Laboratory staff measure out small volumes of liquid all day, often in gloves, and need to trust each one. They need a hand-held, adjustable single-channel micropipette for 20 to 200 µL that works with disposable tips. Only the tip may touch the sample. One hand fills, empties and sheds the tip. The pipette should rest on the hand without being gripped between strokes. A chosen volume must not shift during a series, and the laboratory must be able to correct the delivered volume without changing the reading.

The tip is a standard 200 µL type, 50 mm long, with a 5.2 mm mouth and a 7.4 mm rim. It seats 7 mm deep on a cone 4.75 mm across its end, widening by 0.07 mm per mm.

The maker moulds plastics and turns small steel parts. Moulded threads need a pitch of at least 0.75 mm, and assembly is by hand.

| Matter | Target or limit |
|---|---|
| Yearly volume | 50,000 |
| Setting | 20–200 µL in 1 µL steps, shown in figures at least 2 mm high |
| Whole range | 20 turns at most |
| Delivery at 200 µL | Within ±1.6 µL (ISO 8655-2) |
| Extra volume to empty the tip | At least 20 µL |
| Thumb travel | 22 mm at most |
| Thumb force | 10 N at most while measuring, 30 N at the very end |
| Setting torque | 40 N·mm at most |
| Force to shed a tip | 20 N at most |
| Size without tip | 265 × 65 × 25 mm at most |
| Mass without tip | 90 g at most |
| Rough use | 35 N on the button; 25 N on the tip release; 20 N up on the cone |
| Cleaning | Steam at 121 °C for 20 minutes, whole; wiping with 70% ethanol |

---

## What the hand and the standard ask

Two demands pull against each other. The thumb wants a short stroke, while ±1.6 µL wants a long one, so that a small error in height is a small error in volume. The worst loads are 35 N on the button, which the fingers return under the head, 25 N on the tip release, and 20 N on the cone when a tip is fitted. Steam reaches every piece, so no plastic may rest under high stress.

## Bore, stroke and thread are one choice

I want 10 µL a turn, so that one turn is one turn of a units figure. Bore then fixes both stroke and pitch.

| Choice | Option | Result | Verdict |
|---|---|---|---|
| Piston | 3 mm | 28.3 mm for 200 µL | Over 22 mm of travel |
| | 4 mm | 15.9 mm; pitch 0.80 mm | Taken |
| | 5 mm | 10.2 mm; pitch 0.51 mm | Nut thread too fine to mould |
| Reading | Scale on the button's stem | 0.08 mm per µL | Unreadable |
| | Figure wheels round the main axis | Bored out for the 8.8 mm drive, a 20-tooth wheel of module 0.55 keeps under 0.5 mm of wall | Needs larger wheels throughout |
| | Wheels on their own axle in front | 12 mm off the axis, close behind a window | Taken |
| Holding the setting | Friction brake | May hold 40 N·mm at most, which a hand can turn | Lost |
| | Toothed lock | Positive | Taken |

A 4 mm piston sweeps 12.57 mm² × 16 mm = 201 µL. The range takes 18 turns of an M5 × 0.8 screw.

## Both measuring stops in one piece

The screw's lower end is the upper stop, and it runs in a nut moulded into the frame. The first stop at the bottom is a ring held up against a calibration sleeve, which is threaded into the same frame. The height between the stops therefore runs through one stable moulding, and not through the handle.

Turning the M14 × 1 sleeve corrects the volume without touching the figures. It has 24 flutes, reached through a side port, and each is worth 1/24 mm × 12.57 mm² = 0.52 µL. Its range is ±1 mm, or ±12.6 µL. A rubber ring brakes it.

The screw has its own end stops, half a turn beyond 20 and 200 µL: its square head above the nut and a locked steel nut below. The thrust of overwinding so stays in screw, stop nut and frame.

## Turning, clicking, counting, locking

Button, stem, collar, drive sleeve and screw are keyed in a row, so the plunger rod can be round. Ten lobes on the drive sleeve bend two long arms of the bridge by 0.85 mm, once per microlitre. At rest the arms are bent only 0.1 mm, so steam has little stress to relax.

A 1:1 gear pair turns the units wheel. Once a turn, two teeth move an eight-tooth pinion by 90°, which moves the next wheel by one figure. Between carries, the pinion's long teeth ride a smooth rim and cannot turn.

Pushing the collar down 2 mm drops its ten notches over four dogs. Two sprung fingers hold either position. The button works in both.

## Stroke, blow-out and seal

The return spring (0.6 mm wire, 6.6 mm mean diameter, 26 coils) has a rate of 70,000 × 0.6⁴ / (8 × 6.6³ × 26) = 0.15 N/mm. Compressed from 80 to 45.5 mm it gives 5.2 N at the top, and 7.7 N after 16 mm.

The blow-out spring has a rate of 1.5 N/mm and 7 mm of preload. It adds a clear 10.5 N step at the first stop. Another 3 mm expels 38 µL, and then the stem lands on the drive sleeve.

The piston slides in a fixed 1.5 mm O-ring. The gap is (6.6 − 4)/2 = 1.3 mm, which is 13% squeeze. The return spring stands on a bush over a ledge, so it does not crush the rubber.

## Resting on the hand, shedding the tip

A hook on the head rests on the finger. With 35 N at 20 mm behind the axis, the claw that ties the head to the handle carries about 35 × 35.5/25.5 = 49 N. On roughly 7 mm² of contact that is 7 MPa.

The ejector pad moves a cranked rod and a sleeve by 8 mm. The first 5 mm are free, and the last 3 mm push the tip off. Its press on the cone is 0.04 mm, gone after 0.6 mm.

## Pieces, materials and processes

At 50,000 a year, moulds with slides are justified.

| Pieces | Material | Process and what it asks |
|---|---|---|
| Handle, head, ejector pusher, ejector sleeve, button cap | PP | Injection moulding; even walls, draft, snaps that slides or stripping can release |
| Button stem | PP | Moulded over the knurled, grooved rod |
| Window plate, window | PC | Injection moulding; one resin, so that they weld |
| Frame, tip cone | PPS-GF40 | Injection moulding; unscrewing cores for the frame's threads, no parting line on the cone's taper |
| Bridge | PEI | Injection moulding; openings over and under its hooks |
| Drive sleeve, lock collar, wheels, pinions, calibration sleeve, stop ring, seal bush | PVDF | Injection moulding; cored hubs, gear backlash |
| Piston head | PVDF | Moulded on the piston |
| Port plug | Silicone | Rubber moulding; a barb soft enough to strip |
| Volume screw, plunger rod, stop plug | Stainless 303 | Turned from bar; thread reliefs |
| Piston | Stainless 316 | Turned, ground, polished |
| Ejector rod | Stainless 304 | Wire bending, ends headed |
| Three springs | Stainless 304 | Coiled |

Bought: M4 × 0.5 stop nut, 2 × 26 and 1 × 20 mm axle pins, EPDM brake ring 10.5 × 1, FKM O-ring 3.8 × 1.5, and tips.

## Building it from the frame outward

1. Run the screw into the frame and lock on its stop nut. Add drive sleeve, axles, wheels and pinions in phase, then the bridge, and stake its pegs.
2. Lay the ejector rod alongside and lower everything into the handle.
3. Slide on the head; snap in the plate with its window; add ejector spring, pusher and collar.
4. Drop in the rod with its stem, screw on the stop plug from below, and snap on the cap.
5. Screw in the calibration sleeve with its brake ring.
6. Load the cone with O-ring, bush, springs, stop ring and piston, and screw it in. This clamps the handle's floor against the frame.
7. Snap on the ejector sleeve, weigh water, adjust, and plug the port.

## Check against the brief

| Target | Verdict |
|---|---|
| 50,000 a year | Processes suit it; not costed |
| 20–200 µL in 1 µL steps | Met: ten clicks a turn, 1.005 µL each |
| Figures 2 mm high | Room for them on bands 2.5 mm high; the printing is not drawn, and PVDF takes ink badly, so a marking process must be chosen and proved |
| 20 turns | Met: 18 |
| ±1.6 µL at 200 µL | To be tested by weighing; 201.1 µL swept before adjustment |
| 20 µL extra | Met: 38 µL, and 25 µL with the calibration fully down |
| 22 mm travel | Met: 19.4 mm with the setting at its upper stop |
| 10 N and 30 N | To be tested: about 9 N and 24 N with an estimated 1 N of seal drag |
| 40 N·mm | To be tested; about 28 N·mm estimated |
| 20 N to shed a tip | To be tested; about 14 N estimated |
| 265 × 65 × 25 mm | Met: 240 × 59 × 22 mm with the setting at its upper stop |
| 90 g | Met: 77 g |
| 35, 25 and 20 N | To be tested; only a few stresses are worked out, and those in the claw's root and the cranked rod must follow before release |
| Steam and ethanol | To be tested, the PC window above all |
| Only the tip touches the sample | Met: 200 µL fills about 36 mm of the tip, and the cone ends 43 mm up |
| One hand, resting ungripped | To be tried in gloves; button, pad and hook are drawn for it |

Weak spots, of which I accept the last two:
- Calibration shifts every volume equally. Set exactly right at 200 µL, the sweep at 20 µL is about 1 µL short. The air cushion works the other way, as it stretches more under 200 µL of liquid than under 20 µL. This stays open: both volumes must be weighed, and the piston's ground diameter then chosen to suit.
- Lowering the first stop uses up blow-out.
- There is no wheel for tenths.

design.py (build123d, millimetres) builds the pieces and their assembly, and ends with product, the parts list, where each made piece names the folder of its shop programs. Its other words: bodies: what moves as one, the first standing still; joins: how the copies of a body hold; joints: a tree, each at 0 in the pose drawn; stops: copies that meet at the end of a range; couples: gears, screws, belts and cables; followers: pushed along until they touch; springs: their two ends; order: each copy with the way it comes from, and how far; show: about six seconds of the product at work; stands: false if it is held, hung or bolted down; prop: only held or worked on; pushed: stays until it is moved on; limbs: a latch, tab or flap that bends as part of its piece; yearly: how many are made in a year; spec: the ratings, loads, sizes and flows of such a product. Part 1 of 2:

FILE: design.py
"""Adjustable air-cushion micropipette, 20 to 200 microlitres, set to 200, with its lock open."""
from math import acos, cos, degrees, radians, sin, sqrt, tan

from build123d import *

# Heights count from the foot of the handle, which is the origin of the housing pieces.
FOOT = 139
DRAFT, GATE_FLAT = 0.6, 0.25
SLOPE = tan(radians(DRAFT))

# Metering: 12.57 mm2 x 16 = 201 microlitres, 10 to a turn
PISTON_D, STROKE, BLOW_OUT, PITCH, TURNS, CLICKS = 4, 16, 3, 0.8, 18, 10
RISE, OVERRUN = PITCH * TURNS, PITCH / 2  # the stops lie half a turn beyond 20 and 200
LOCK_LIFT, EJECT = 2, 8

# Grip: a round back on the axis, and a front arc (x, radius) that steps out to the counter
BACK_R, LOW_FRONT, HIGH_FRONT = 11, (5.6, 10.2), (11.5, 9.5)
STEP = [(33.5, 0), (36, 0.07), (39, 0.35), (42, 0.68), (45, 0.93), (48, 1)]  # height, share of the step
FLARE = [(96, 0), (101, -0.15), (105, -0.7), (109, -1.9)]  # height, shift of the back
GRIP_TOP, FLOOR, FLOOR_T = 109, 10.5, 2
SEAM_X = 15.5
SEAM = [(17, 35), (13.5, 38), (SEAM_X, 44), (SEAM_X, 89), (-14.5, 109.6)]
LABEL_X, LABEL_Y, LABEL_W, LABEL_L, NAIL_W = 1, BACK_R - 0.5, 6, 45, 3.5
PORT_H, PORT_D = 35.5, 3.6  # calibration port

# Head: the hook's rows are upper and lower point (x, height), half width, rounding above and below
HOOK = [((-32.9, 104.3), (-31.7, 103.9), 2, 0.5, 0.5), ((-33.1, 105.4), (-31, 104.7), 4.2, 0.9, 0.9),
        ((-32.4, 108), (-29.9, 107.1), 6.4, 1.1, 1.1), ((-30.5, 111.7), (-28.2, 110.1), 7.8, 1.3, 1.2),
        ((-26.5, 115.5), (-24.9, 112.5), 8.9, 1.3, 1.6), ((-20, 117.4), (-20, 113.1), 9.5, 1.4, 2.4),
        ((-14, 116.7), (-15.2, 111.3), 9.8, 1.5, 3.7), ((-8, 115.3), (-11.1, 105.2), 10.3, 1.8, 7.2),
        ((-2, 113.8), (-4.5, 96), 10.95, 1.8, 6), ((4, 112.6), (3.5, 90), 10.6, 1.8, 2), ((9.8, 112), (9.8, 88), 9.8, 1.8, 1)]
BACK_ARCH, BELLY_ARCH = [(1, 0), (0.93, 0.55), (0.6, 0.9)], [(1, 0), (0.86, 0.45), (0.48, 0.84)]  # shares of half width and rounding
POCKET_X, LEDGE_H, LEDGE_SLANT = 9.8, 99.8, 23
APRON_WALL, APRON_TOP, POCKET_WALL, POCKET_WALL_END = 2.2, 84.4, 1.5, 102.5
ROOF, HOOK_CORE = [(-12, 110.8), (8.2, 110)], (-3.4, 17.2)
CLAW_W, CLAW_LOW, CLAW_TOP, CLAW_BACK, CLAW_R = 9, 102.6, 104.2, 9.4, 10.35
PLATE_W, PLATE_LOW, PLATE_TOP, PLATE_T, CREASE_L = 12, 43.5, 79.5, 1.2, 10
WINDOW_W, WINDOW_L, WINDOW_H, WINDOW_LAP = 7, 18.5, 68.7, 1
PLATE_HOOKS, HOOK_W = [(PLATE_TOP - 0.05, 1, 18.5, 1.9), (PLATE_LOW + 0.1, -1, 14, 5.4)], 3  # toe and sprung hook: height, side, catching face, arm

# Pusher
PAD = [(101, 12, 9.2), (105, 13.6, 9.4), (108, 16.1, 9.5), (113, 17.5, 9.7)]  # height, x and radius of the front arc
PAD_TOP = [(8, 111.3), (13, 112.1), (18, 112.3), (22.5, 111), (27.5, 106)]
PUSHER_R, PUSHER_WALL, PUSHER_LOW, PUSHER_ROOF, SOCKET_LOW = 7.55, 1.4, 92.5, 109.7, 96.5

# Button and collar
CAP_D, CAP_LOW, CAP_T, STEM_D, BEAD = 16.5, 138.3, 5, 11.4, 0.3
STEM_LOW, STEM_TOP, STEM_HUB, STEM_HUB_L = 110, 141.5, 135, 8
KEY_W, KEY_DEPTH, KEY_TURN = 3.4, 1.3, 18
COLLAR_D, RIM_D, RIM_LOW, RIM_T, RIM_FLUTES = 14.8, 20.5, 114.5, 3.8, 8
HEAD_BORE, RECESS = COLLAR_D + 0.5, RIM_LOW - LOCK_LIFT - 0.25

# Frame, volume screw M5 x 0.8 and plunger rod
FRAME_R, FRAME_NECK_R, FRAME_BORE_R = 8.6, 8, 6.23
DECK, DECK_T, NUT_L, SCREW_D, THREAD_D, THREAD_PITCH, THREAD_TOP = 56.5, 2, 6.5, 5, 14, 1, 29
SQUARE_AF, SQUARE_D, SQUARE_L, SCREW_BORE, SCREW_RELIEF, SCREW_RELIEF_D = 5.5, 7, 3, 2.6, 1.5, 4
STOP_D, STOP_PITCH, STOP_L, STOP_NUT_AF, STOP_NUT_T = 4, 0.5, 3.6, 7, 3.2
ROD_D, SPIGOT_D, SPIGOT_L, SPIGOT_PITCH, THREAD_DEPTH, RELIEF = 2.5, 2, 3.8, 0.4, 0.3, 1
PLUG_AF, PLUG_L, PLUG_NOSE = 5, 4, 3.2
SCREW_LOW, SCREW_TOP = DECK - NUT_L - OVERRUN - STOP_L, DECK + RISE + OVERRUN + SQUARE_L
SCREW_L, ROD_L = SCREW_TOP - SCREW_LOW, STEM_HUB + STEM_HUB_L / 2 - SCREW_LOW

# Drive and counter
BARREL_R, JOURNAL_R, NECK_R, SPLINE_W, SPLINE_DEPTH, END_FLOAT = 4.4, 5.3, 3.6, 2, 1, 0.3
GEAR_M, GEAR_TEETH, GEAR_T, DRIVE_GEAR_T, JOURNAL = 0.5, 24, 2.2, 1.7, 1.5
CARRY_M, CARRY_TEETH, CARRY_SHIFT, PINION_TEETH, PINION_R, PINION_HUB_D, PINION_ANGLE = 0.55, 20, 0.4, 8, 2.87, 2.6, 140
BAND_R, BAND_T, RIM_NOTCH, WHEEL_PITCH, CARRY_T, PINION_GAP = 6.05, 2.5, 1.3, 6.5, 1.3, 0.45
DRUM_R, DRUM_T, HUB_TOP = CARRY_M * (CARRY_TEETH / 2 + 1 - CARRY_SHIFT), BAND_T + RIM_NOTCH, WHEEL_PITCH - CARRY_T
COUNTER = Vector(GEAR_M * GEAR_TEETH, 0)
PINION = COUNTER + Vector(CARRY_M * (CARRY_TEETH + PINION_TEETH) / 2, 0).rotate(Axis.Z, PINION_ANGLE)
DRUM_LOW, DRIVE_TOP = DECK + JOURNAL + GEAR_T, STEM_LOW - STROKE - BLOW_OUT
PINION_LOW, PINION_T = DRUM_LOW + BAND_T + PINION_GAP, WHEEL_PITCH - BAND_T - 2 * PINION_GAP
AXLE_D, AXLE_L, AXLE_LOW, AXLE_PLAY, AXLE_ROOM = 2, 26, 54.3, 0.06, 0.7
PINION_AXLE_D, PINION_AXLE_L, PINION_AXLE_LOW, PINION_BOSS_D = 1, 20, PINION_LOW - 3, 3.2

# Bridge with its click and lock
BRIDGE, BRIDGE_T = DRUM_LOW + 2 * WHEEL_PITCH + HUB_TOP + END_FLOAT, 3
BRIDGE_TOP = BRIDGE + BRIDGE_T
COLLAR_LOW = BRIDGE_TOP + LOCK_LIFT
PILLARS, PEG_D, STAKE_D, STAKE_T = [(63, 87), (129, 267)], 1.5, 2.5, 0.7
PEGS = [Rot(Z=a) * Pos(7.75, 0) for a in (75, 146, 254)]
STAKE_LOW = BRIDGE_TOP - STAKE_T - 0.2
TONGUES, TONGUE_T = [DECK - DECK_T - 2.65, BRIDGE_TOP + 0.15], 2.5
LOBE_CIRCLE, LOBE_R, LOBE_TOP, SLOT_LOW, SLOT_TOP, SLOT_W = 4.4, 0.9, 62.6, 63.4, SCREW_TOP + 1, SQUARE_AF + 0.14
NOSE_CIRCLE, NOSE_R, NOSE_L, NOSE_LEAD = 5.55, 1.1, 2.6, 0.4
CLICK_ARMS = {"far click": 108, "near click": 288}
CLICK_ARM = [(0, 5.8, 2.2, 4.2), (-18.5, 5.6, 1.7, 3.8)]  # height on the bridge, inner face, thickness, width
FINGERS, FINGER_R, FINGER_W, FINGER_T = {"front finger": 0, "back finger": 180}, 7.55, 3.5, 1.3
DETENT_H, GROOVE_R, RIDGE_R = 90, 6.7, 7.1
DOGS, DOG_W, DOG_H, DOG_POINT = (36, 108, 216, 288), 1.6, LOCK_LIFT - 0.3, 0.5
COLLAR_FLOOR, COLLAR_HUB = 3.2, DRIVE_TOP - COLLAR_LOW - 0.5

# Piston, stops and seal
HEAD_D, HEAD_L, HEAD_SOCKET, HEAD_SPIGOT, PISTON_L, PISTON_CHAMFER = 8.8, 3, 1.7, 2.5, 58, 0.6
KEEPER_D, KEEPER_L, KEEPER_FROM_END = 3.2, 1, 1.2  # groove in the piston that its head is moulded into
RING_D, RING_T, SKIRT_L, CAL_L, CAL_THREAD_L, CAL_R, CAL_FLUTES, CAL_FLUTE_LOW = 10.8, 2.5, 4, 26, 9, 5.95, 24, 13.6
BRAKE_BORE, BRAKE_CORD, BRAKE_AT, BRAKE_GROOVE_R, BRAKE_GROOVE_W = 10.5, 1, 12, 5.45, 1.4
PISTON_HEAD = SCREW_LOW - PLUG_L - HEAD_L
FIRST_STOP = PISTON_HEAD - STROKE
CONE_TOP, CONE_FLANGE, SPRING_LEDGE, BUSH_LOW, BUSH_D, BUSH_L = 18, 9, 3, -9.5, 7.6, 3
HEX_AF, HEX_LOW, HEX_TOP = 12, -7, 1  # for an open spanner, below the handle's foot
ORING_BORE, ORING_CORD, GLAND_D, GLAND_L = 3.8, 1.5, 6.6, 1.65  # squeezed 13%, gland 82% full, with silicone grease

# Tip cone 200 and tip 200: 4.75 at the end, 0.07 a mm, seated 7 deep in a mouth of 5.2
CONE_END_D, TIP_TAPER, TIP_SEAT, TIP_MOUTH, TIP_L, TIP_RIM_D = 4.75, 0.07, 7, 5.2, 50, 7.4
CONE_END = TIP_L - TIP_SEAT - FOOT

# Ejector: the sleeve ends 5 above the tip; its rows are radius, height and wall
SLEEVE_END, SLEEVE_TOP, FORK_LOW, FORK_W = -84, 8.2, 1, 2.4
SLEEVE = [(3.7, SLEEVE_END, 0.75), (4.75, -30, 1), (8.1, -18, 1.2), (8.65, -5, 1.2), (8.75, FORK_LOW, 1.23), (8.65, SLEEVE_TOP, 1.05)]
LUG = [(-11, 7.6, 2.6, 5.5), (-7.5, 8.1, 3.4, 5.5), (-5, 8.35, 5.2, 5.5), (-3, 8.45, 7.3, 5.5), (-1.8, 8.45, 8, 5.5)]  # height, back radius, x and radius of the front arc
EJECTOR_D, EJECTOR_BEND_R, EJECTOR_LOW, EJECTOR_TOP, BARB_D, BARB_L, BARB_CHAMFER = 2.5, 3, 6.7, 102, 3.6, 1, 0.3
ROD_FOOT, ROD_SIDE, ROD_HEAD, SPRING_PEG = (11, 0), (7.35, -6.6), (13.3, -3), (14.3, 1.6)
EJECTOR_PATH = [(*ROD_FOOT, EJECTOR_LOW), (*ROD_FOOT, 47.5), (*ROD_SIDE, 52), (*ROD_SIDE, 87), (*ROD_HEAD, 94.5), (*ROD_HEAD, EJECTOR_TOP)]
LATCH_W, LATCH_T = 5.8, 1.5

# Springs: wire, outside, active coils, free length, fitted length
RETURN_SPRING = (0.6, 7.2, 26, 80, PISTON_HEAD - BUSH_LOW - BUSH_L)  # guided on its outside by cone and stop ring, clear of the piston
BLOW_OUT_SPRING = (1, 10, 8, 24.5, FIRST_STOP - RING_T - SPRING_LEDGE)  # wound to the other hand
EJECTOR_SPRING = (0.5, 5, 22, 38, PUSHER_ROOF - BRIDGE_TOP)

UP = (Align.CENTER, Align.CENTER, Align.MIN)


def level(h):
    return Plane.XY.offset(h)


def spin(*points, mode=Mode.ADD):
    """Revolves a polygon of (radius, height) about z."""
    with BuildSketch(Plane.XZ) as section:
        Polygon(*points, align=None)
    revolve(section.sketch, Axis.Z, mode=mode)


def post(at, d, h0, h1, mode=Mode.ADD):
    """A drafted pin or hole, d across at h0 and narrowing toward h1."""
    with Locations(Plane((*tuple(at)[:2], h0), z_dir=(0, 0, h1 - h0))):
        Cone(d / 2, d / 2 - SLOPE * abs(h1 - h0), abs(h1 - h0), align=UP, mode=mode)


def oval(back_r, x, front_r, back_x=0):
    """A circle at back_x and one at x, with their tangents."""
    a = acos((back_r - front_r) / (x - back_x))
    back, front = (back_x + back_r * cos(a), back_r * sin(a)), (x + front_r * cos(a), front_r * sin(a))
    with BuildSketch() as section:
        with BuildLine():
            ThreePointArc(back, (back_x - back_r, 0), (back[0], -back[1]))
            Line((back[0], -back[1]), (front[0], -front[1]))
            ThreePointArc((front[0], -front[1]), (x + front_r, 0), front)
            Line(front, back)
        make_face()
    return section.face()


def sector(inner, outer, start, end):
    with BuildSketch() as band:
        with BuildLine():
            arcs = [CenterArc((0, 0), r, start, end - start) for r in (inner, outer)]
            for t in (0, 1):
                Line(arcs[0] @ t, arcs[1] @ t)
        make_face()
    return band.face()


def grip_section(h, share, wall=0):
    x, r = (low + share * (high - low) for low, high in zip(LOW_FRONT, HIGH_FRONT))
    return level(h) * oval(BACK_R - wall, x, r - wall)


def grip(wall=0, top=GRIP_TOP):
    """The flowing body that handle, head and window plate share."""
    with BuildPart() as body:
        loft([grip_section(h, share, wall) for h, share in STEP])
        extrude(grip_section(*STEP[0], wall), STEP[0][0], dir=(0, 0, -1))
        extrude(grip_section(*STEP[-1], wall), top - STEP[-1][0], dir=(0, 0, 1))
    return body.part


def handle_wall(h):
    return 2.3 - 0.009 * (h - FLOOR - FLOOR_T)


def handle_room():
    rows = [(FLOOR + FLOOR_T, 0), (36, 0), (47, 1), (GRIP_TOP + 1, 1)]
    return Solid.make_loft([grip_section(h, share, handle_wall(h)).outer_wire() for h, share in rows], ruled=True)


def handle_foot():
    """The room under the floor, in which the ejector sleeve slides."""
    return Solid.make_loft([grip_section(h, 0, wall).outer_wire() for h, wall in ((0, 1.85), (FLOOR, 1.95))])


def white_side():
    """All that lies behind and below the seam between handle and head."""
    with BuildPart() as side:
        with BuildSketch(Plane.XZ) as outline:
            Polygon((SEAM[-1][0], -1), (SEAM[0][0], -1), *SEAM, align=None)
            fillet(outline.vertices().sort_by_distance((*SEAM[3], 0))[0], 9)
        extrude(amount=BACK_R + 1, both=True)
    return side.part


def hook_section(upper, lower, half, above, below):
    """A section of the hook with a full back and a round belly."""
    way = Vector(upper[0] - lower[0], 0, upper[1] - lower[1])
    with BuildLine() as outline:
        for start, rise, quarter in ((way.length - above, above, BACK_ARCH), (below, -below, BELLY_ARCH)):
            arch = [(half * y, start + rise * z) for y, z in [*quarter, (0, 1), *[(-y, z) for y, z in quarter[::-1]]]]
            Spline(arch, tangents=((0, rise), (0, -rise)), tangent_scalars=(0.6, 0.6))
        for y in (half, -half):
            Line((y, below), (y, way.length - above))
    return Plane((lower[0], 0, lower[1]), x_dir=(0, 1, 0), z_dir=Vector(0, 1, 0).cross(way)) * outline.wire()


def slant(h):
    """The plane of the pusher's ledge, through height h at the back of the pocket."""
    return Plane((POCKET_X, 0, h), x_dir=(0, 1, 0), z_dir=(sin(radians(LEDGE_SLANT)), 0, cos(radians(LEDGE_SLANT))))


def plate_skin(gap=0, outside=0):
    """The window plate's outline, as deep as the plate is thick."""
    with BuildPart() as skin:
        with BuildSketch(Plane.YZ.offset(SEAM_X)) as outline:
            with Locations((0, (PLATE_LOW + PLATE_TOP) / 2)):
                Rectangle(PLATE_W + 2 * gap, PLATE_TOP - PLATE_LOW + 2 * gap)
            fillet(outline.vertices().group_by(Axis.Y)[0], 5 + gap)
            fillet(outline.vertices().group_by(Axis.Y)[-1], 0.8 + gap)
        extrude(amount=8)
        add(grip(PLATE_T), mode=Mode.SUBTRACT)
        add(grip(-outside), mode=Mode.INTERSECT)
    return skin.part


def front_slot(width, low, high, mode):
    """A rectangle through the front of the grip."""
    with Locations((SEAM_X + 4.5, 0, low)):
        Box(8, width, high - low, align=UP, mode=mode)


def pad_crown(drop=0):
    """All under the thumb pad's top, which falls away to both sides."""
    sections = []
    for y, fall in ((-12, 1.8), (0, 0), (12, 1.8)):
        with BuildLine(Plane.XZ.offset(y)) as side:
            top = Spline([(x, h - fall - drop) for x, h in PAD_TOP])
            Polyline(top @ 1, (PAD_TOP[-1][0], 80), (PAD_TOP[0][0], 80), top @ 0)
        sections.append(side.wire())
    return Solid.make_loft(sections)


def gear(module, teeth, shift=0, tip_r=None, only=None):
    """Involute teeth at 20 degrees with moulding backlash, the first along +x."""
    pitch_r = module * teeth / 2
    base_r, root_r, tip_r = pitch_r * cos(radians(20)), pitch_r - (1.25 - shift) * module, tip_r or pitch_r + (1 + shift) * module
    half = 90 / teeth + degrees((shift * tan(radians(20)) - 0.05) * module / pitch_r)

    def flank(r, side):
        involute = [degrees(tan(a) - a) for a in (radians(20), acos(min(base_r / r, 1)))]
        return Vector(r, 0).rotate(Axis.Z, side * (half + involute[0] - involute[1]))

    start = max(base_r, root_r)
    with BuildSketch() as tooth:
        with BuildLine():
            for side in (1, -1):
                ThreePointArc(*[flank(r, side) for r in (start, (start + tip_r) / 2, tip_r)])
            ThreePointArc(flank(tip_r, 1), (tip_r, 0), flank(tip_r, -1))
            Polyline(flank(start, 1), flank(start, 1) * 0.6, flank(start, -1) * 0.6, flank(start, -1))
        make_face()
    with BuildSketch() as wheel:
        Circle(root_r)
        add([Rot(Z=360 / teeth * k) * tooth.face() for k in only or range(teeth)])
    return wheel.face()


def keyed(r, width, root):
    """A circle less two opposite keys, which reach in to the root along y."""
    with BuildSketch() as section:
        Circle(r)
        with GridLocations(0, 2 * r, 1, 2):
            Rectangle(width, 2 * (r - root), mode=Mode.SUBTRACT)
    return section.face()


def deck_outline(h, notch):
    """The inside of the grip at h, with a side notch for the ejector rod."""
    with BuildSketch() as outline:
        add(oval(BACK_R - handle_wall(h) - 0.1, HIGH_FRONT[0], HIGH_FRONT[1] - APRON_WALL - 0.1))
        with Locations((ROD_SIDE[0] + notch / 2, ROD_SIDE[1] - 1 + notch / 4)):
            RectangleRounded(EJECTOR_D + 0.4 + notch, EJECTOR_D + 2.4 + notch / 2, 1.4, mode=Mode.SUBTRACT)
    return outline.face()


def back_band(inner, outer, width):
    """The part of a ring that lies at the back, cut to a width."""
    with BuildSketch() as band:
        add(sector(inner, outer, 110, 250))
        Rectangle(30, width, mode=Mode.INTERSECT)
    return band.face()


def claw_nose(gap=0):
    """The nose by which the head hooks under a ledge in the back of the handle."""
    return Solid.extrude(level(CLAW_LOW - 3 * gap) * back_band(7, CLAW_R + gap, CLAW_W + 3 * gap), (0, 0, CLAW_TOP - CLAW_LOW + 4 * gap))


def claw_window():
    # The window through which the nose is moulded; its edge shows beside the collar's rim
    rows = ((CLAW_TOP, 0), (RECESS, 0.08))
    return Solid.make_loft([level(h) * back_band(CLAW_BACK - a, CLAW_R + 0.1 + a, CLAW_W + 2 * a).outer_wire() for h, a in rows])


def make_handle():
    with BuildPart() as handle:
        add(grip(top=FLARE[0][0]))
        loft([level(h) * oval(BACK_R, *HIGH_FRONT, shift) for h, shift in FLARE])
        add(white_side(), mode=Mode.INTERSECT)
        add(handle_room(), mode=Mode.SUBTRACT)
        add(handle_foot(), mode=Mode.SUBTRACT)
        add(claw_nose(0.1), mode=Mode.SUBTRACT)
        with BuildSketch(level(FLOOR)):  # holes for the cone and the ejector rod
            Circle(THREAD_D / 2 + 0.1)
            with Locations(ROD_FOOT):
                Circle(BARB_D / 2 + 0.12)
        extrude(amount=FLOOR_T, mode=Mode.SUBTRACT)
        with Locations((*ROD_FOOT, FLOOR + FLOOR_T - 0.6)):  # lead-in for the rod
            Cone(BARB_D / 2 + 0.12, BARB_D / 2 + 0.6, 0.6, align=UP, mode=Mode.SUBTRACT)
        with BuildSketch(Plane.XZ), Locations((LABEL_X, 0)):  # notch in the foot
            Trapezoid(15, 3, 45)
        extrude(amount=BACK_R + 1, both=True, mode=Mode.SUBTRACT)
        for side in (1, -1):  # label fields, each with a nail recess at its top
            with BuildSketch(Plane.XZ.offset(side * LABEL_Y)), Locations((LABEL_X, LABEL_L / 2)):
                RectangleRounded(LABEL_W, LABEL_L, 0.8)
            extrude(amount=side, mode=Mode.SUBTRACT)
            with BuildSketch(Plane.XZ.offset(side * (LABEL_Y - 0.5))), Locations((LABEL_X, LABEL_L - LABEL_W / 2)):
                RectangleRounded(NAIL_W, NAIL_W, 0.6)
            extrude(amount=side, mode=Mode.SUBTRACT)
        with BuildSketch(Plane.XZ), Locations((LABEL_X, PORT_H)):
            Circle(PORT_D / 2)
        extrude(amount=-BACK_R - 1, mode=Mode.SUBTRACT)
    return handle.part


def make_port_plug():
    r = PORT_D / 2 + 0.05
    with BuildPart() as plug:  # seals the calibration port
        spin((0, 0.5), (r + 0.5, 0.5), (r + 0.8, 0.25), (r + 0.8, 0), (r, 0), (r, -2.2), (r + 0.35, -2.2), (r + 0.35, -2.5), (r - 0.3, -3.3), (0, -3.3))
    return plug.part


def make_head():
    front_x, front_r = HIGH_FRONT
    wall_x, (sill_h, _, sill_x, sill_l) = POCKET_X - POCKET_WALL, PLATE_HOOKS[1]
    with BuildPart() as room:
        loft([grip_section(APRON_TOP, 1, 1.6), grip_section(RIM_LOW, 1, 1.9)])
        post((HOOK_CORE[0], 0), HOOK_CORE[1], FLARE[0][0], RIM_LOW)
        with BuildSketch(Plane.XZ):
            Polygon((ROOF[0][0], 80), (22, 80), (22, POCKET_WALL_END), (wall_x, POCKET_WALL_END), *ROOF[::-1], align=None)
        extrude(amount=BACK_R, both=True, mode=Mode.INTERSECT)
        add(grip(APRON_WALL, APRON_TOP))
        with BuildSketch(level(RIM_LOW)), Locations((-9, 0)), GridLocations(0, CLAW_W + 1.4, 1, 2):  # ribs that carry the claw
            Rectangle(8, 1.4)
        extrude(amount=CLAW_LOW - RIM_LOW, taper=DRAFT, mode=Mode.SUBTRACT)
    with BuildPart() as head:
        add(grip())
        split(bisect_by=Plane.YZ.offset(POCKET_X))
        split(bisect_by=slant(LEDGE_H), keep=Keep.BOTTOM)
        add(Solid.make_loft([hook_section(*row) for row in HOOK]))
        add(white_side(), mode=Mode.SUBTRACT)
        add(room.part, mode=Mode.SUBTRACT)
        # The claw takes the finger's pull on the hook, and the collar then keeps the head from sliding off
        extrude(level(CLAW_TOP) * back_band(7, CLAW_BACK, CLAW_W + 2), RECESS - CLAW_TOP, dir=(0, 0, 1))
        add(claw_nose())
        add(claw_window(), mode=Mode.SUBTRACT)
        post((0, 0), HEAD_BORE, RIM_LOW, CLAW_LOW, Mode.SUBTRACT)
        post((0, 0), RIM_D + 0.8, RIM_LOW + RIM_T, RECESS, Mode.SUBTRACT)
        add(plate_skin(0.1, 1), mode=Mode.SUBTRACT)
        front_slot(WINDOW_W + 2 * WINDOW_LAP + 0.4, WINDOW_H - WINDOW_L / 2 - 0.2, PLATE_TOP, Mode.SUBTRACT)
        with Locations((0, 0, PLATE_TOP)), GridLocations(0, PLATE_W, 1, 2), Locations((20.5, 0)):  # creases that run on from the plate
            Box(4, 0.4, CREASE_L, align=UP, mode=Mode.SUBTRACT)
        with BuildSketch(Plane.YZ.offset(sill_x + sill_l - 1.4)), Locations((0, sill_h - 0.9)):  # sill for the plate's hook
            Rectangle(HOOK_W + 1, 1.6)
        extrude(amount=1.55 - sill_l, taper=DRAFT)
        front_slot(HOOK_W + 0.4, sill_h - 0.1, sill_h + 2, Mode.SUBTRACT)
        for h in TONGUES:  # barbed tongues that catch behind the handle's walls, under the frame's deck and over the bridge
            edge, barb = (sqrt((front_r - handle_wall(h)) ** 2 - (x - front_x) ** 2) - 0.1 for x in (SEAM_X, SEAM_X - 1))
            with BuildSketch(level(h)):
                Polygon((13.3, 5), (17.1, 5), (16.3, edge), (SEAM_X - 0.5, edge), (SEAM_X - 1, barb), (13.3, edge - 0.2), align=None)
                mirror(about=Plane.XZ)
            extrude(amount=TONGUE_T)
    return head.part


def make_window_plate():
    with BuildPart() as plate:
        add(plate_skin())
        front_slot(WINDOW_W, WINDOW_H - WINDOW_L / 2, WINDOW_H + WINDOW_L / 2, Mode.SUBTRACT)
        for h, side, x, arm in PLATE_HOOKS:
            with BuildSketch(Plane.XZ):
                Polygon(*[(x + u, h + side * v) for u, v in ((arm, -1.25), (arm, -SLOPE * arm), (0, 0), (0, 0.55), (-0.3, 0.55), (-1.1, -0.1), (-1.1, -1.05))], align=None)
            extrude(amount=HOOK_W / 2, both=True)
    return plate.part


def make_window():
    front_x, front_r = HIGH_FRONT
    with BuildPart() as window:
        with BuildSketch(level(WINDOW_H - WINDOW_L / 2 + 0.1)):
            with Locations((front_x, 0)):
                Circle(front_r)
            Rectangle(60, WINDOW_W - 0.2, mode=Mode.INTERSECT)
            with Locations((front_x, 0)):
                Circle(front_r - PLATE_T)
                Circle(front_r - APRON_WALL, mode=Mode.SUBTRACT)
            with Locations((front_x + front_r, 0)):
                Rectangle(front_r, WINDOW_W + 2 * WINDOW_LAP, mode=Mode.INTERSECT)
        extrude(amount=WINDOW_L - 0.2)
    return window.part


def barb_seat(reach=4):
    """The seat for the ejector rod's upper head, and the window in the latch through which it is moulded."""
    with BuildPart() as seat:
        with BuildSketch(level(EJECTOR_TOP)), Locations(Vector(ROD_HEAD) - (reach / 2, 0)):
            SlotCenterToCenter(reach, BARB_D + 0.1)
        extrude(amount=-BARB_L - 0.1)
    return seat.part


def pusher_jaw(side, length, width):
    """A blade that hangs from the pusher's roof beside the ejector rod, with a lead-in for its head."""
    with BuildPart() as jaw:
        with BuildSketch(level(PUSHER_ROOF)), Locations(Vector(ROD_HEAD) + (side * (EJECTOR_D + length - 0.1) / 2, 0)):
            Rectangle(length, width)
        extrude(amount=SOCKET_LOW - PUSHER_ROOF, taper=DRAFT)
        chamfer(jaw.edges().group_by(Axis.Z)[0].sort_by_distance((*ROD_HEAD, SOCKET_LOW))[0], 0.7)
    return jaw.part


def make_pusher():
    axis = (HIGH_FRONT[0], 0)
    back = POCKET_X + 0.2
    with BuildPart() as room:
        post(axis, 2 * (PUSHER_R - PUSHER_WALL), PUSHER_LOW, PUSHER_ROOF)
        split(bisect_by=Plane((back + PUSHER_WALL - 0.1, 0, PUSHER_LOW), z_dir=(1, 0, -SLOPE)))
        post(SPRING_PEG, 3.5, PUSHER_ROOF, PUSHER_ROOF - 5, Mode.SUBTRACT)
    with BuildPart() as pusher:
        loft([level(h) * oval(r + 0.9, x, r) for h, x, r in PAD])
        add(pad_crown(), mode=Mode.INTERSECT)
        split(bisect_by=Plane.YZ.offset(back))
        split(bisect_by=slant(LEDGE_H + EJECT))
        fillet(pusher.faces().sort_by(Axis.Z)[-1].edges().filter_by(lambda e: e.center().X > back + 1), 0.7)
        post(axis, 2 * PUSHER_R, PUSHER_ROOF, PUSHER_LOW)
        split(bisect_by=Plane((back, 0, PUSHER_ROOF + 3), z_dir=(1, 0, SLOPE)))
        add(room.part, mode=Mode.SUBTRACT)
        with BuildSketch(level(PUSHER_ROOF - 0.7)), Locations(axis):  # cores the pad's overhang
            add(sector(PUSHER_R + 0.2, PUSHER_R + 1.4, -55, 55))
        extrude(amount=-7, taper=-DRAFT, mode=Mode.SUBTRACT)
        with BuildSketch(level(PUSHER_LOW)), Locations((back, 0)):  # lets the rod's crank in
            Rectangle(2 * PUSHER_WALL + 0.6, 2 * (PUSHER_R - PUSHER_WALL) - 0.1)
        extrude(amount=SOCKET_LOW - PUSHER_LOW, taper=DRAFT, mode=Mode.SUBTRACT)
        # A long latch in the back springs over the rod's head and holds it on the ledge of a rib
        with BuildSketch(level(PUSHER_ROOF)), Locations((back, ROD_HEAD[1])):
            Rectangle(6, LATCH_W + 1.2)
        extrude(amount=PUSHER_LOW - PUSHER_ROOF, taper=-DRAFT, mode=Mode.SUBTRACT)
        add([pusher_jaw(-1, LATCH_T, LATCH_W), pusher_jaw(1, 3, 2.4)])
        with BuildSketch(level(PUSHER_ROOF)), Locations(Vector(ROD_HEAD) + (1, 0)):  # bears on the rod's end
            Rectangle(2.6, 2.4)
        extrude(amount=EJECTOR_TOP - PUSHER_ROOF, taper=DRAFT)
        add(barb_seat(), mode=Mode.SUBTRACT)
    return pusher.part


def make_ejector_rod():
    with BuildPart() as rod:
        with BuildLine() as path:
            FilletPolyline(*EJECTOR_PATH, radius=EJECTOR_BEND_R)
        with BuildSketch(Plane(EJECTOR_PATH[0])):
            Circle(EJECTOR_D / 2)
        sweep(path=path.wire())
        with Locations((*ROD_FOOT, EJECTOR_LOW), (*ROD_HEAD, EJECTOR_TOP - BARB_L)):
            Cylinder(BARB_D / 2, BARB_L, align=UP)
        chamfer([rod.edges().sort_by(Axis.Z)[k] for k in (0, -1)], BARB_CHAMFER)
    return rod.part


def sleeve_body(share):
    """The sleeve's round outside (0), inside (1), or a face between them."""
    with BuildPart() as body:
        with BuildSketch(Plane.XZ) as section:
            Polygon((0, SLEEVE_END), *[(r - share * wall, h) for r, h, wall in SLEEVE], (0, SLEEVE_TOP), align=None)
            fillet(section.vertices().filter_by_position(Axis.Y, SLEEVE_END + 1, 0), 40)
        revolve(axis=Axis.Z)
    return body.part


def fork():
    """A post for the ejector rod's lower head, between two spring arms; their beads are ramped both ways, so the sleeve pulls off by hand."""
    r, tip, over = BARB_D / 2 + 0.1, EJECTOR_D / 2 + 0.05, EJECTOR_LOW + BARB_L
    with BuildPart() as arms:
        with BuildSketch(Plane.YZ.offset(ROD_FOOT[0])):
            Polygon((r, FORK_LOW), (r + 1.6, FORK_LOW), (r + 1.4, over + 2), (r + 0.3, over + 2), (tip, over + 0.75), (tip, over + 0.55), (r, over - 0.05), align=None)
            Polygon((0, FORK_LOW), (1, FORK_LOW), (1, EJECTOR_LOW), (0, EJECTOR_LOW), align=None)
            mirror(about=Plane.YZ)
        extrude(amount=FORK_W / 2, both=True)
        with BuildSketch(level(FORK_LOW)), Locations(ROD_FOOT):
            Rectangle(FORK_W, 10)
        extrude(amount=FLOOR, taper=DRAFT, mode=Mode.INTERSECT)
    return arms.part


def lug_pocket():
    # Cores the lug behind the fork
    return Solid.make_loft([level(h) * sector(8.8 + a, 9.75 - a, 10 * a - 25, 25 - 10 * a).outer_wire() for h, a in ((FORK_LOW, 0), (-3.5, 0.05))])


def make_ejector_sleeve():
    lug_top, *lug_outline = LUG[-1]
    with BuildPart() as sleeve:
        add(sleeve_body(0))
        loft([level(h) * oval(*row) for h, *row in LUG])
        extrude(level(lug_top) * oval(*lug_outline), FORK_LOW - lug_top, dir=(0, 0, 1), taper=-1)
        add([sleeve_body(1), lug_pocket()], mode=Mode.SUBTRACT)
        add(fork())
    return sleeve.part


def make_tip_cone():
    end_r, bush_r, mouth_r, gland_r, gland = CONE_END_D / 2, BUSH_D / 2, RING_D / 2 + 0.25, GLAND_D / 2, BUSH_LOW - GLAND_L
    with BuildPart() as cone:
        spin((0, CONE_END), (end_r - 0.2, CONE_END), (end_r + 0.1 * TIP_TAPER, CONE_END + 0.2), (end_r + 5 * TIP_TAPER, CONE_END + 10), (3.45, -33),
             (4.3, -22), (5.4, -11), (5.5, HEX_LOW), (5.5, HEX_TOP), (7.05, HEX_TOP), (7.15, CONE_FLANGE), (8.5, CONE_FLANGE), (8.5, FLOOR),
             (THREAD_D / 2, FLOOR), (THREAD_D / 2, CONE_TOP - 0.5), (THREAD_D / 2 - 0.5, CONE_TOP), (0, CONE_TOP))
        with BuildSketch(level(HEX_TOP)):
            RegularPolygon(HEX_AF / 2, 6, major_radius=False)
        extrude(amount=HEX_LOW - HEX_TOP, taper=DRAFT)
        spin((0, CONE_END), (1.1, CONE_END), (2.15, -37), (2.4, gland), (gland_r, gland), (gland_r, BUSH_LOW - 0.3), (gland_r + 0.15, BUSH_LOW), (bush_r + 0.13, BUSH_LOW),
             (bush_r + 0.25, SPRING_LEDGE), (5.15, SPRING_LEDGE), (5.28, CONE_TOP - 1.3), (mouth_r, CONE_TOP - 0.9), (mouth_r, CONE_TOP), (0, CONE_TOP), mode=Mode.SUBTRACT)
    return cone.part


def make_tip():
    mouth_r, shoulder = TIP_MOUTH / 2, TIP_L - 17
    with BuildPart() as tip:
        spin((0.25, 0), (0.5, 0), (2.45, shoulder), (2.7, TIP_L - 9), (3.2, TIP_L - 9), (3.3, TIP_L - 1), (TIP_RIM_D / 2, TIP_L - 1),
             (TIP_RIM_D / 2, TIP_L), (mouth_r, TIP_L), (mouth_r - 5 * TIP_TAPER, TIP_L - 10), (2, shoulder))
        with BuildSketch(level(TIP_L - 9)), PolarLocations(2.73, 6):  # ribs that stand on the rack
            Rectangle(0.8, 0.7)
        extrude(amount=-8, taper=DRAFT)
    return tip.part


def make_cap():
    stem_r, roof = STEM_D / 2, STEM_TOP - CAP_LOW
    with BuildPart() as cap:
        Cylinder(CAP_D / 2, CAP_T, align=UP)
        fillet(cap.edges().sort_by(Axis.Z)[-1], 3)
        fillet(cap.edges().sort_by(Axis.Z)[0], 1.8)
        spin((0, 0), (stem_r + 0.3, 0), (stem_r + 0.02, 0.6), (stem_r + 0.02, roof - 1.3), (stem_r + BEAD + 0.02, roof - 1.1),
             (stem_r + BEAD + 0.02, roof), (0, roof), mode=Mode.SUBTRACT)
        with BuildSketch(level(roof)), GridLocations(0, STEM_D, 1, 2):  # keys that turn the stem
            Rectangle(KEY_W - 0.2, 2 * KEY_DEPTH - 0.2)
        extrude(amount=0.6 - roof)
    return cap.part


def stem_body():
    """The button stem about the middle of its hub."""
    r, low, top = STEM_D / 2, STEM_LOW - STEM_HUB, STEM_TOP - STEM_HUB
    with BuildPart() as stem:
        spin((0, low), (r - 0.3, low), (r, low + 0.3), (r, top - 1.25), (r + BEAD, top - 1.05), (r + BEAD, top - 0.6), (r - 0.1, top), (0, top))
        extrude(level(low) * keyed(r + 1, KEY_W, r - KEY_DEPTH), top - low, mode=Mode.INTERSECT)  # keyways for collar and cap
        with BuildSketch(level(low)):  # cored from both ends
            Circle(r - 1.6)
            Rectangle(STEM_D, 2 * ROD_D, mode=Mode.INTERSECT)
        extrude(amount=-low - STEM_HUB_L / 2, taper=DRAFT, mode=Mode.SUBTRACT)
        with BuildSketch(level(top)):
            Circle(r - 1.6)
            Rectangle(2 * ROD_D, STEM_D, mode=Mode.SUBTRACT)
        extrude(amount=2 - top - STEM_HUB_L / 2, taper=DRAFT, mode=Mode.SUBTRACT)
    return stem.part


def make_stem():
    with BuildPart() as stem:
        add(stem_body())
        add(Pos(Z=SCREW_LOW - STEM_HUB) * make_plunger_rod(), mode=Mode.SUBTRACT)
    return stem.part


def make_lock_collar():
    r, rim, top = COLLAR_D / 2, RIM_LOW - COLLAR_LOW, RIM_LOW + RIM_T - COLLAR_LOW
    free, locked, half = DETENT_H - COLLAR_LOW, DETENT_H - BRIDGE_TOP, DOG_W / 2 + 0.1
    with BuildPart() as collar:
        with BuildSketch(mode=Mode.PRIVATE) as grip_rim:
            Circle(RIM_D / 2)
            with PolarLocations(RIM_D / 2 + 11.3, RIM_FLUTES):
                Circle(12, mode=Mode.SUBTRACT)
            fillet(grip_rim.vertices(), 2)
        loft([level(rim) * grip_rim.face(), level(top) * grip_rim.face().scale(0.99)])
        spin((RIM_D / 2 + 1, top - 1.5), (RIM_D / 2 + 1, top), (r, top), mode=Mode.SUBTRACT)
        # Two grooves for the bridge's fingers, with a low ridge between them and a square floor as the stop
        spin((0, 0), (GROOVE_R, 0), (r, 1), (r, free), (GROOVE_R, free), (GROOVE_R, free + 0.4), (RIDGE_R, free + 1.1), (RIDGE_R, locked - 0.7),
             (GROOVE_R, locked), (GROOVE_R, locked + 0.5), (r, locked + 1.7), (r, rim), (0, rim))
        bore = keyed(STEM_D / 2 + 0.07, KEY_W - 0.15, STEM_D / 2 - KEY_DEPTH + 0.07)
        extrude(level(COLLAR_FLOOR) * bore, top - COLLAR_FLOOR, taper=-0.5, mode=Mode.SUBTRACT)
        post((0, 0), 2 * NECK_R + 2.5, COLLAR_FLOOR, COLLAR_HUB)  # hub, keyed on the drive sleeve
        splines = Rot(Z=90) * keyed(NECK_R + 0.02, SPLINE_W - 0.05, NECK_R - SPLINE_DEPTH + 0.1)
        extrude(level(COLLAR_HUB) * splines, -COLLAR_HUB, taper=-0.5, mode=Mode.SUBTRACT)
        with BuildSketch(*[Rot(Z=360 / CLICKS * k - KEY_TURN) * Plane.YZ.offset(5.3).location for k in range(CLICKS)]):  # flared notches for the dogs
            Polygon((0, 0), (half + DOG_POINT, 0), (half, DOG_POINT), (half, DOG_H + 0.2), (0, DOG_H + 0.2), align=None)
            mirror(about=Plane.YZ)
        extrude(amount=3, mode=Mode.SUBTRACT)
    return collar.part


def ejector_stop():
    """The pad under the frame's deck that the ejector rod's lower crank rests against."""
    start, end = (Vector(point) for point in EJECTOR_PATH[1:3])
    normal = (end - start).cross(Vector(0, 0, 1)).cross(end - start).normalized()
    with BuildPart() as pad:
        with Locations((6, 0, DECK - DECK_T)):
            Box(4, 4.2, 3.6, align=(Align.MIN, Align.MAX, Align.MAX))
        split(bisect_by=Plane(start + normal * EJECTOR_D / 2, z_dir=normal))
    return pad.part


def frame_bore():
    """The inside of the frame's tube, round the metering nut that hangs from the deck."""
    low, under, nut = FLOOR + FLOOR_T, DECK - DECK_T, DECK - NUT_L
    with BuildPart() as bore:
        spin((0, low), (THREAD_D / 2, low), (THREAD_D / 2, THREAD_TOP), (FRAME_BORE_R, THREAD_TOP + 0.8), (6, under), (4.55, under), (4.5, nut), (0, nut))
    return bore.part


def make_frame(stake_d=STAKE_D):
    """The pegs are moulded plain, and heat-staked over the bridge."""
    low, under, seat = FLOOR + FLOOR_T, DECK - DECK_T, DECK + JOURNAL - 0.2
    clear_r = GEAR_M * (GEAR_TEETH / 2 + 1) + 0.22
    with BuildPart() as pedestal:  # carries the pinions, between the two gears
        post(PINION, PINION_BOSS_D, DECK, PINION_LOW)
        for at in ((0, 0), COUNTER):
            post(at, 2 * clear_r + 0.05, PINION_LOW, DECK, Mode.SUBTRACT)
    with BuildPart() as frame:
        extrude(level(under) * deck_outline(under, 0), DECK_T)
        add([pedestal.part, ejector_stop()])
        spin((0, low), (FRAME_R, low), (FRAME_R, THREAD_TOP), (FRAME_NECK_R, THREAD_TOP + 2), (FRAME_NECK_R, under), (6.9, under), (6.9, seat),
             (JOURNAL_R + 0.1, seat), (JOURNAL_R + 0.1, DECK), (0, DECK))
        add(frame_bore(), mode=Mode.SUBTRACT)
        Hole(SCREW_D / 2)
        for start, end in PILLARS:
            loft([level(DECK) * sector(clear_r, 8.95, start, end), level(BRIDGE) * sector(clear_r + 0.2, 8.75, start + 2, end - 2)])
        with Locations(level(BRIDGE)), Locations(*PEGS):
            Cylinder(PEG_D / 2, STAKE_LOW - BRIDGE, align=UP)
        with Locations(level(STAKE_LOW)), Locations(*PEGS):
            Cylinder(stake_d / 2, STAKE_T * (STAKE_D / stake_d) ** 2, align=UP)
        post(COUNTER, 4.6, DECK, DECK + JOURNAL)
        post(COUNTER, 4.6, under, AXLE_LOW - 1)
        for at, d, h in ((COUNTER, AXLE_D, AXLE_LOW), (PINION, PINION_AXLE_D, PINION_AXLE_LOW)):
            with Locations(at + Vector(0, 0, h)):
                Cylinder(d / 2, PINION_LOW - h, align=UP, mode=Mode.SUBTRACT)
        with BuildSketch(Plane.XZ.offset(-FRAME_R)), Locations((LABEL_X, PORT_H)):
            Circle(PORT_D / 2 + 0.8)
        extrude(amount=FRAME_R / 2, taper=DRAFT, mode=Mode.SUBTRACT)
    return frame.part


def finger():
    """A spring finger beside the collar; its bead holds either position, and the bead's square underside stops the pull."""
    bead, tip = DETENT_H - BRIDGE, GROOVE_R + 0.05
    with BuildPart() as arm:
        with BuildSketch(Plane.XZ):
            Polygon((FINGER_R, BRIDGE_T), (FINGER_R + FINGER_T, BRIDGE_T), (FINGER_R + 0.8, bead + 1.8), (FINGER_R, bead + 1.8),
                    (tip, bead + 0.4), (tip, bead), (FINGER_R - 0.08, bead), align=None)
        extrude(amount=FINGER_W / 2, both=True)
        with BuildSketch(level(BRIDGE_T)):
            Rectangle(30, FINGER_W)
        extrude(amount=bead, taper=DRAFT, mode=Mode.INTERSECT)
    return arm.part


def click_arm():
    """A long leaf that hangs from the bridge, drawn free. A lobe bends it 0.85; in a click it is bent only 0.1, so that steam can't set it."""
    with BuildPart() as arm:
        with Locations((NOSE_CIRCLE, 0, CLICK_ARM[1][0])):
            Cylinder(NOSE_R, NOSE_L, align=UP)
        chamfer(arm.edges().sort_by(Axis.Z)[0], NOSE_LEAD)
        for h, x, thickness, width in CLICK_ARM:
            with BuildSketch(level(h)), Locations((x + thickness / 2, 0)):
                Rectangle(thickness, width)
        loft()
    return arm.part


def make_bridge():
    boss = PINION_LOW + 2 * WHEEL_PITCH + END_FLOAT - BRIDGE
    with BuildPart() as bridge:
        with BuildSketch():
            add(deck_outline(BRIDGE, 3.6))
            with Locations((20, 0)):  # clear of the plate's hook
                Rectangle(6, 12, mode=Mode.SUBTRACT)
            Circle(NECK_R + 0.1, mode=Mode.SUBTRACT)
            with PolarLocations(FINGER_R, 2):  # windows under the beads
                Rectangle(1.2, FINGER_W, align=(Align.MAX, Align.CENTER), mode=Mode.SUBTRACT)
            Rectangle(2 * CLICK_ARM[0][1], CLICK_ARM[0][3], CLICK_ARMS["far click"], mode=Mode.SUBTRACT)  # windows over the noses
            with Locations(*PEGS), Locations((1, 0)):  # three radial slots centre it on the frame's pegs
                SlotCenterToCenter(2, PEG_D + 0.1, mode=Mode.SUBTRACT)
        extrude(amount=BRIDGE_T)
        with BuildSketch(level(STAKE_LOW - BRIDGE)), Locations(*PEGS), Locations((1, 0)):  # room for the staked heads
            SlotCenterToCenter(2, STAKE_D + 1)
        extrude(amount=BRIDGE_T, mode=Mode.SUBTRACT)
        add([Rot(Z=angle) * finger() for angle in FINGERS.values()])
        add([Rot(Z=angle) * click_arm() for angle in CLICK_ARMS.values()])
        with BuildSketch(*[Location((0, 0, BRIDGE_T), (0, 0, angle)) * Plane.YZ.offset(CLICK_ARM[0][1]).location for angle in DOGS]) as dog:  # pointed dogs of the lock
            Rectangle(DOG_W, DOG_H, align=(Align.CENTER, Align.MIN))
            chamfer(dog.vertices().group_by(Axis.Y)[-1], DOG_POINT)
        extrude(amount=1.6)
        post(SPRING_PEG, 3.6, BRIDGE_T, BRIDGE_T + 10)
        post(SPRING_PEG, 1.5, 0, BRIDGE_T + 1, Mode.SUBTRACT)
        post(PINION, PINION_BOSS_D, 0, boss)
        for at, d, mouth, end in ((COUNTER, AXLE_D, 0, AXLE_LOW + AXLE_L), (PINION, PINION_AXLE_D, boss, PINION_AXLE_LOW + PINION_AXLE_L)):
            with Locations(Plane(at + Vector(0, 0, mouth), z_dir=(0, 0, -1))):
                CounterSinkHole(d / 2 + 0.02, d / 2 + 0.35, end + AXLE_ROOM - BRIDGE - mouth, 90)
    return bridge.part


def make_drive_sleeve():
    barrel, shoulder, top = JOURNAL + DRIVE_GEAR_T, BRIDGE - END_FLOAT - DECK, DRIVE_TOP - DECK
    with BuildPart() as sleeve:
        Cylinder(JOURNAL_R, JOURNAL, align=UP)
        extrude(level(JOURNAL) * Rot(Z=-KEY_TURN) * gear(GEAR_M, GEAR_TEETH), DRIVE_GEAR_T)
        post((0, 0), 2 * BARREL_R, barrel, shoulder)
        post((0, 0), 2 * NECK_R, shoulder, top)
        with Locations(level(barrel)), PolarLocations(LOBE_CIRCLE, CLICKS):  # a lobe for each click
            Cylinder(LOBE_R, LOBE_TOP - DECK - barrel, align=UP)
        with BuildSketch(level(shoulder + BRIDGE_T - 0.2)), GridLocations(2 * NECK_R, 0, 2, 1):  # keyways for the collar
            Rectangle(2 * SPLINE_DEPTH, SPLINE_W)
        extrude(amount=top - shoulder, taper=-DRAFT, mode=Mode.SUBTRACT)
        with BuildSketch(level(SLOT_LOW - DECK)):  # the screw's square slides in this pocket, and on in a parallel slot
            Circle(SQUARE_D / 2 + 0.12)
            Rectangle(SQUARE_AF + 0.6, SLOT_W, mode=Mode.INTERSECT)
        extrude(amount=DECK - SLOT_LOW, taper=-0.5, mode=Mode.SUBTRACT)
        with Locations(level(SLOT_LOW - DECK)):
            Box(3 * BARREL_R, SLOT_W, SLOT_TOP - SLOT_LOW, align=UP, mode=Mode.SUBTRACT)
        post((0, 0), ROD_D + 0.8, top, SLOT_TOP - DECK, Mode.SUBTRACT)
    return sleeve.part


def make_volume_screw():
    """Its square and its stop nut meet the two ends of the frame's nut, so that overwinding loads no other piece."""
    r, stop_r, square = SCREW_D / 2, STOP_D / 2, SCREW_L - SQUARE_L
    root, stop_root = SCREW_RELIEF_D / 2, stop_r - THREAD_DEPTH
    with BuildPart() as screw:
        spin((0, 0), (stop_root, 0), (stop_r, THREAD_DEPTH), (stop_r, STOP_L - RELIEF), (stop_root, STOP_L - RELIEF), (stop_root, STOP_L),
             (r - THREAD_DEPTH, STOP_L), (r, STOP_L + THREAD_DEPTH), (r, square - SCREW_RELIEF), (root, square - SCREW_RELIEF), (root, square), (0, square))
        with BuildSketch(level(square)):
            Circle(SQUARE_D / 2)
            Rectangle(SQUARE_AF, SQUARE_AF, mode=Mode.INTERSECT)
        extrude(amount=SQUARE_L)
        Hole(SCREW_BORE / 2)
    return screw.part


def make_wheel(teeth, thickness):
    """A digit wheel on its driven gear; its carry notch has just passed the pinion."""
    step, top = 360 / CARRY_TEETH, thickness + DRUM_T
    with BuildPart() as wheel:
        extrude(teeth, thickness)
        post((0, 0), 2 * BAND_R, thickness, thickness + BAND_T)
        with Locations(level(thickness)):
            with PolarLocations(BAND_R, CLICKS):  # a tick for each digit
                Box(0.3, 0.4, BAND_T, align=UP, mode=Mode.SUBTRACT)
            Cylinder(DRUM_R, DRUM_T, align=UP)  # the smooth rim that the pinion rides
        carry = Rot(Z=PINION_ANGLE - 1.5 * step) * gear(CARRY_M, CARRY_TEETH, -CARRY_SHIFT, only=(0, 1))
        with BuildSketch(level(top - RIM_NOTCH)):
            add(sector(3, DRUM_R + 1, PINION_ANGLE - 1.5 * step, PINION_ANGLE - 0.5 * step))
            add(carry, mode=Mode.SUBTRACT)
        extrude(amount=RIM_NOTCH, mode=Mode.SUBTRACT)
        extrude(level(top) * carry, HUB_TOP - DRUM_T - 0.2)
        post((0, 0), 4.2, top, thickness + HUB_TOP)
        spin((2.1, 0), (3.7, 0), (3.6, top - 0.6), (2.2, top - 0.6), mode=Mode.SUBTRACT)
        Hole(AXLE_D / 2 + AXLE_PLAY)
    return wheel.part


def make_units_wheel():
    return make_wheel(Rot(Z=180 / GEAR_TEETH) * gear(GEAR_M, GEAR_TEETH), GEAR_T)


def make_digit_wheel():
    return make_wheel(Rot(Z=PINION_ANGLE + 180 / CARRY_TEETH) * gear(CARRY_M, CARRY_TEETH, -CARRY_SHIFT), CARRY_T)

def make_carry_pinion():
    """Eight teeth, of which every second is long and rides the lower wheel's rim. The hub spaces it, clear of both drums."""
    teeth = (CARRY_M, PINION_TEETH, CARRY_SHIFT, PINION_R)
    with BuildPart() as pinion:
        extrude(gear(*teeth, only=range(1, PINION_TEETH, 2)), RIM_NOTCH)
        extrude(level(RIM_NOTCH) * gear(*teeth), PINION_T - RIM_NOTCH)
        post((0, 0), PINION_HUB_D, PINION_T, WHEEL_PITCH)
        Hole(PINION_AXLE_D / 2 + AXLE_PLAY)
    return pinion.part


def make_plunger_rod():
    """Its top is knurled and grooved for the stem that is moulded on it."""
    r, spigot_r, groove = ROD_D / 2, SPIGOT_D / 2, ROD_L - (STEM_HUB_L + RELIEF) / 2
    root, neck = spigot_r - THREAD_DEPTH, r - THREAD_DEPTH
    with BuildPart() as rod:
        spin((0, -SPIGOT_L), (root, -SPIGOT_L), (spigot_r, THREAD_DEPTH - SPIGOT_L), (spigot_r, -RELIEF), (root, -RELIEF), (root, 0), (r, 0),
             (r, groove), (neck, groove), (neck, groove + RELIEF), (r, groove + RELIEF), (r, ROD_L), (0, ROD_L))
    return rod.part


def make_stop_nut():
    """ISO 4032 M4, with the fine pitch."""
    with BuildPart() as nut:
        with BuildSketch():
            RegularPolygon(STOP_NUT_AF / 2, 6, major_radius=False)
            Circle(STOP_D / 2, mode=Mode.SUBTRACT)
        extrude(amount=STOP_NUT_T)
    return nut.part


def make_stop_plug():
    """It turns on the piston's head with a small nose."""
    with BuildPart() as plug:
        with BuildSketch():
            RegularPolygon(PLUG_AF / 2, 6, major_radius=False)
        extrude(amount=PLUG_L)
        Cone(PLUG_NOSE / 2, PLUG_NOSE / 2 + PLUG_L, PLUG_L, align=UP, mode=Mode.INTERSECT)
        Hole(SPIGOT_D / 2)
    return plug.part


def make_piston():
    with BuildPart() as piston:
        Cylinder(PISTON_D / 2, PISTON_L, align=UP)
        chamfer(piston.edges().filter_by(GeomType.CIRCLE), PISTON_CHAMFER)
        with BuildSketch(level(PISTON_L - KEEPER_FROM_END)):
            Circle(PISTON_D)
            Circle(KEEPER_D / 2, mode=Mode.SUBTRACT)
        extrude(amount=-KEEPER_L, mode=Mode.SUBTRACT)
    return piston.part


def make_piston_head():
    with BuildPart() as head:
        post((0, 0), HEAD_D, 0, HEAD_L)
        chamfer(head.edges().sort_by(Axis.Z)[-1], 1)
        post((0, 0), RETURN_SPRING[1] - 2 * RETURN_SPRING[0] - 0.2, 0, -HEAD_SPIGOT)  # centres the return spring
        add(Pos(Z=HEAD_SOCKET - PISTON_L) * make_piston(), mode=Mode.SUBTRACT)
    return head.part


def make_stop_ring():
    with BuildPart() as ring:
        Cylinder(RING_D / 2, RING_T, align=UP)
        Hole(RETURN_SPRING[1] / 2 + 0.25)
        chamfer(ring.edges().filter_by(GeomType.CIRCLE), 0.2)
        split(bisect_by=Plane.YZ.offset(RING_D / 2 - GATE_FLAT), keep=Keep.BOTTOM)
    return ring.part


def make_calibration_sleeve():
    """Its brake ring lies in a groove, and passes under the crests of the frame's thread."""
    seat_r, guide_r, low, high = RING_D / 2 + 0.1, HEAD_D / 2 + 0.1, BRAKE_AT - BRAKE_GROOVE_W / 2, BRAKE_AT + BRAKE_GROOVE_W / 2
    with BuildPart() as sleeve:
        spin((0, 0), (THREAD_D / 2 - 0.4, 0), (THREAD_D / 2, 0.4), (THREAD_D / 2, CAL_THREAD_L), (CAL_R, CAL_THREAD_L),
             (CAL_R, low), (BRAKE_GROOVE_R, low), (BRAKE_GROOVE_R, high), (CAL_R, high), (CAL_R, CAL_FLUTE_LOW), (0, CAL_FLUTE_LOW))
        post((0, 0), 2 * CAL_R, CAL_FLUTE_LOW, CAL_L)
        spin((0, 0), (seat_r + 0.5, 0), (seat_r + 0.04, 0.6), (seat_r, SKIRT_L), (guide_r + 0.2, SKIRT_L), (guide_r, CAL_L), (0, CAL_L), mode=Mode.SUBTRACT)
        with BuildSketch(level(CAL_FLUTE_LOW)), PolarLocations(CAL_R, CAL_FLUTES):  # flutes for a blade through the port, 0.5 microlitre each
            Rectangle(1, 0.7)
        extrude(amount=CAL_L - CAL_FLUTE_LOW, taper=-0.5, mode=Mode.SUBTRACT)
        Box(2, THREAD_D, 1.5, align=UP, mode=Mode.SUBTRACT)  # slot for the driver that screws it in
    return sleeve.part
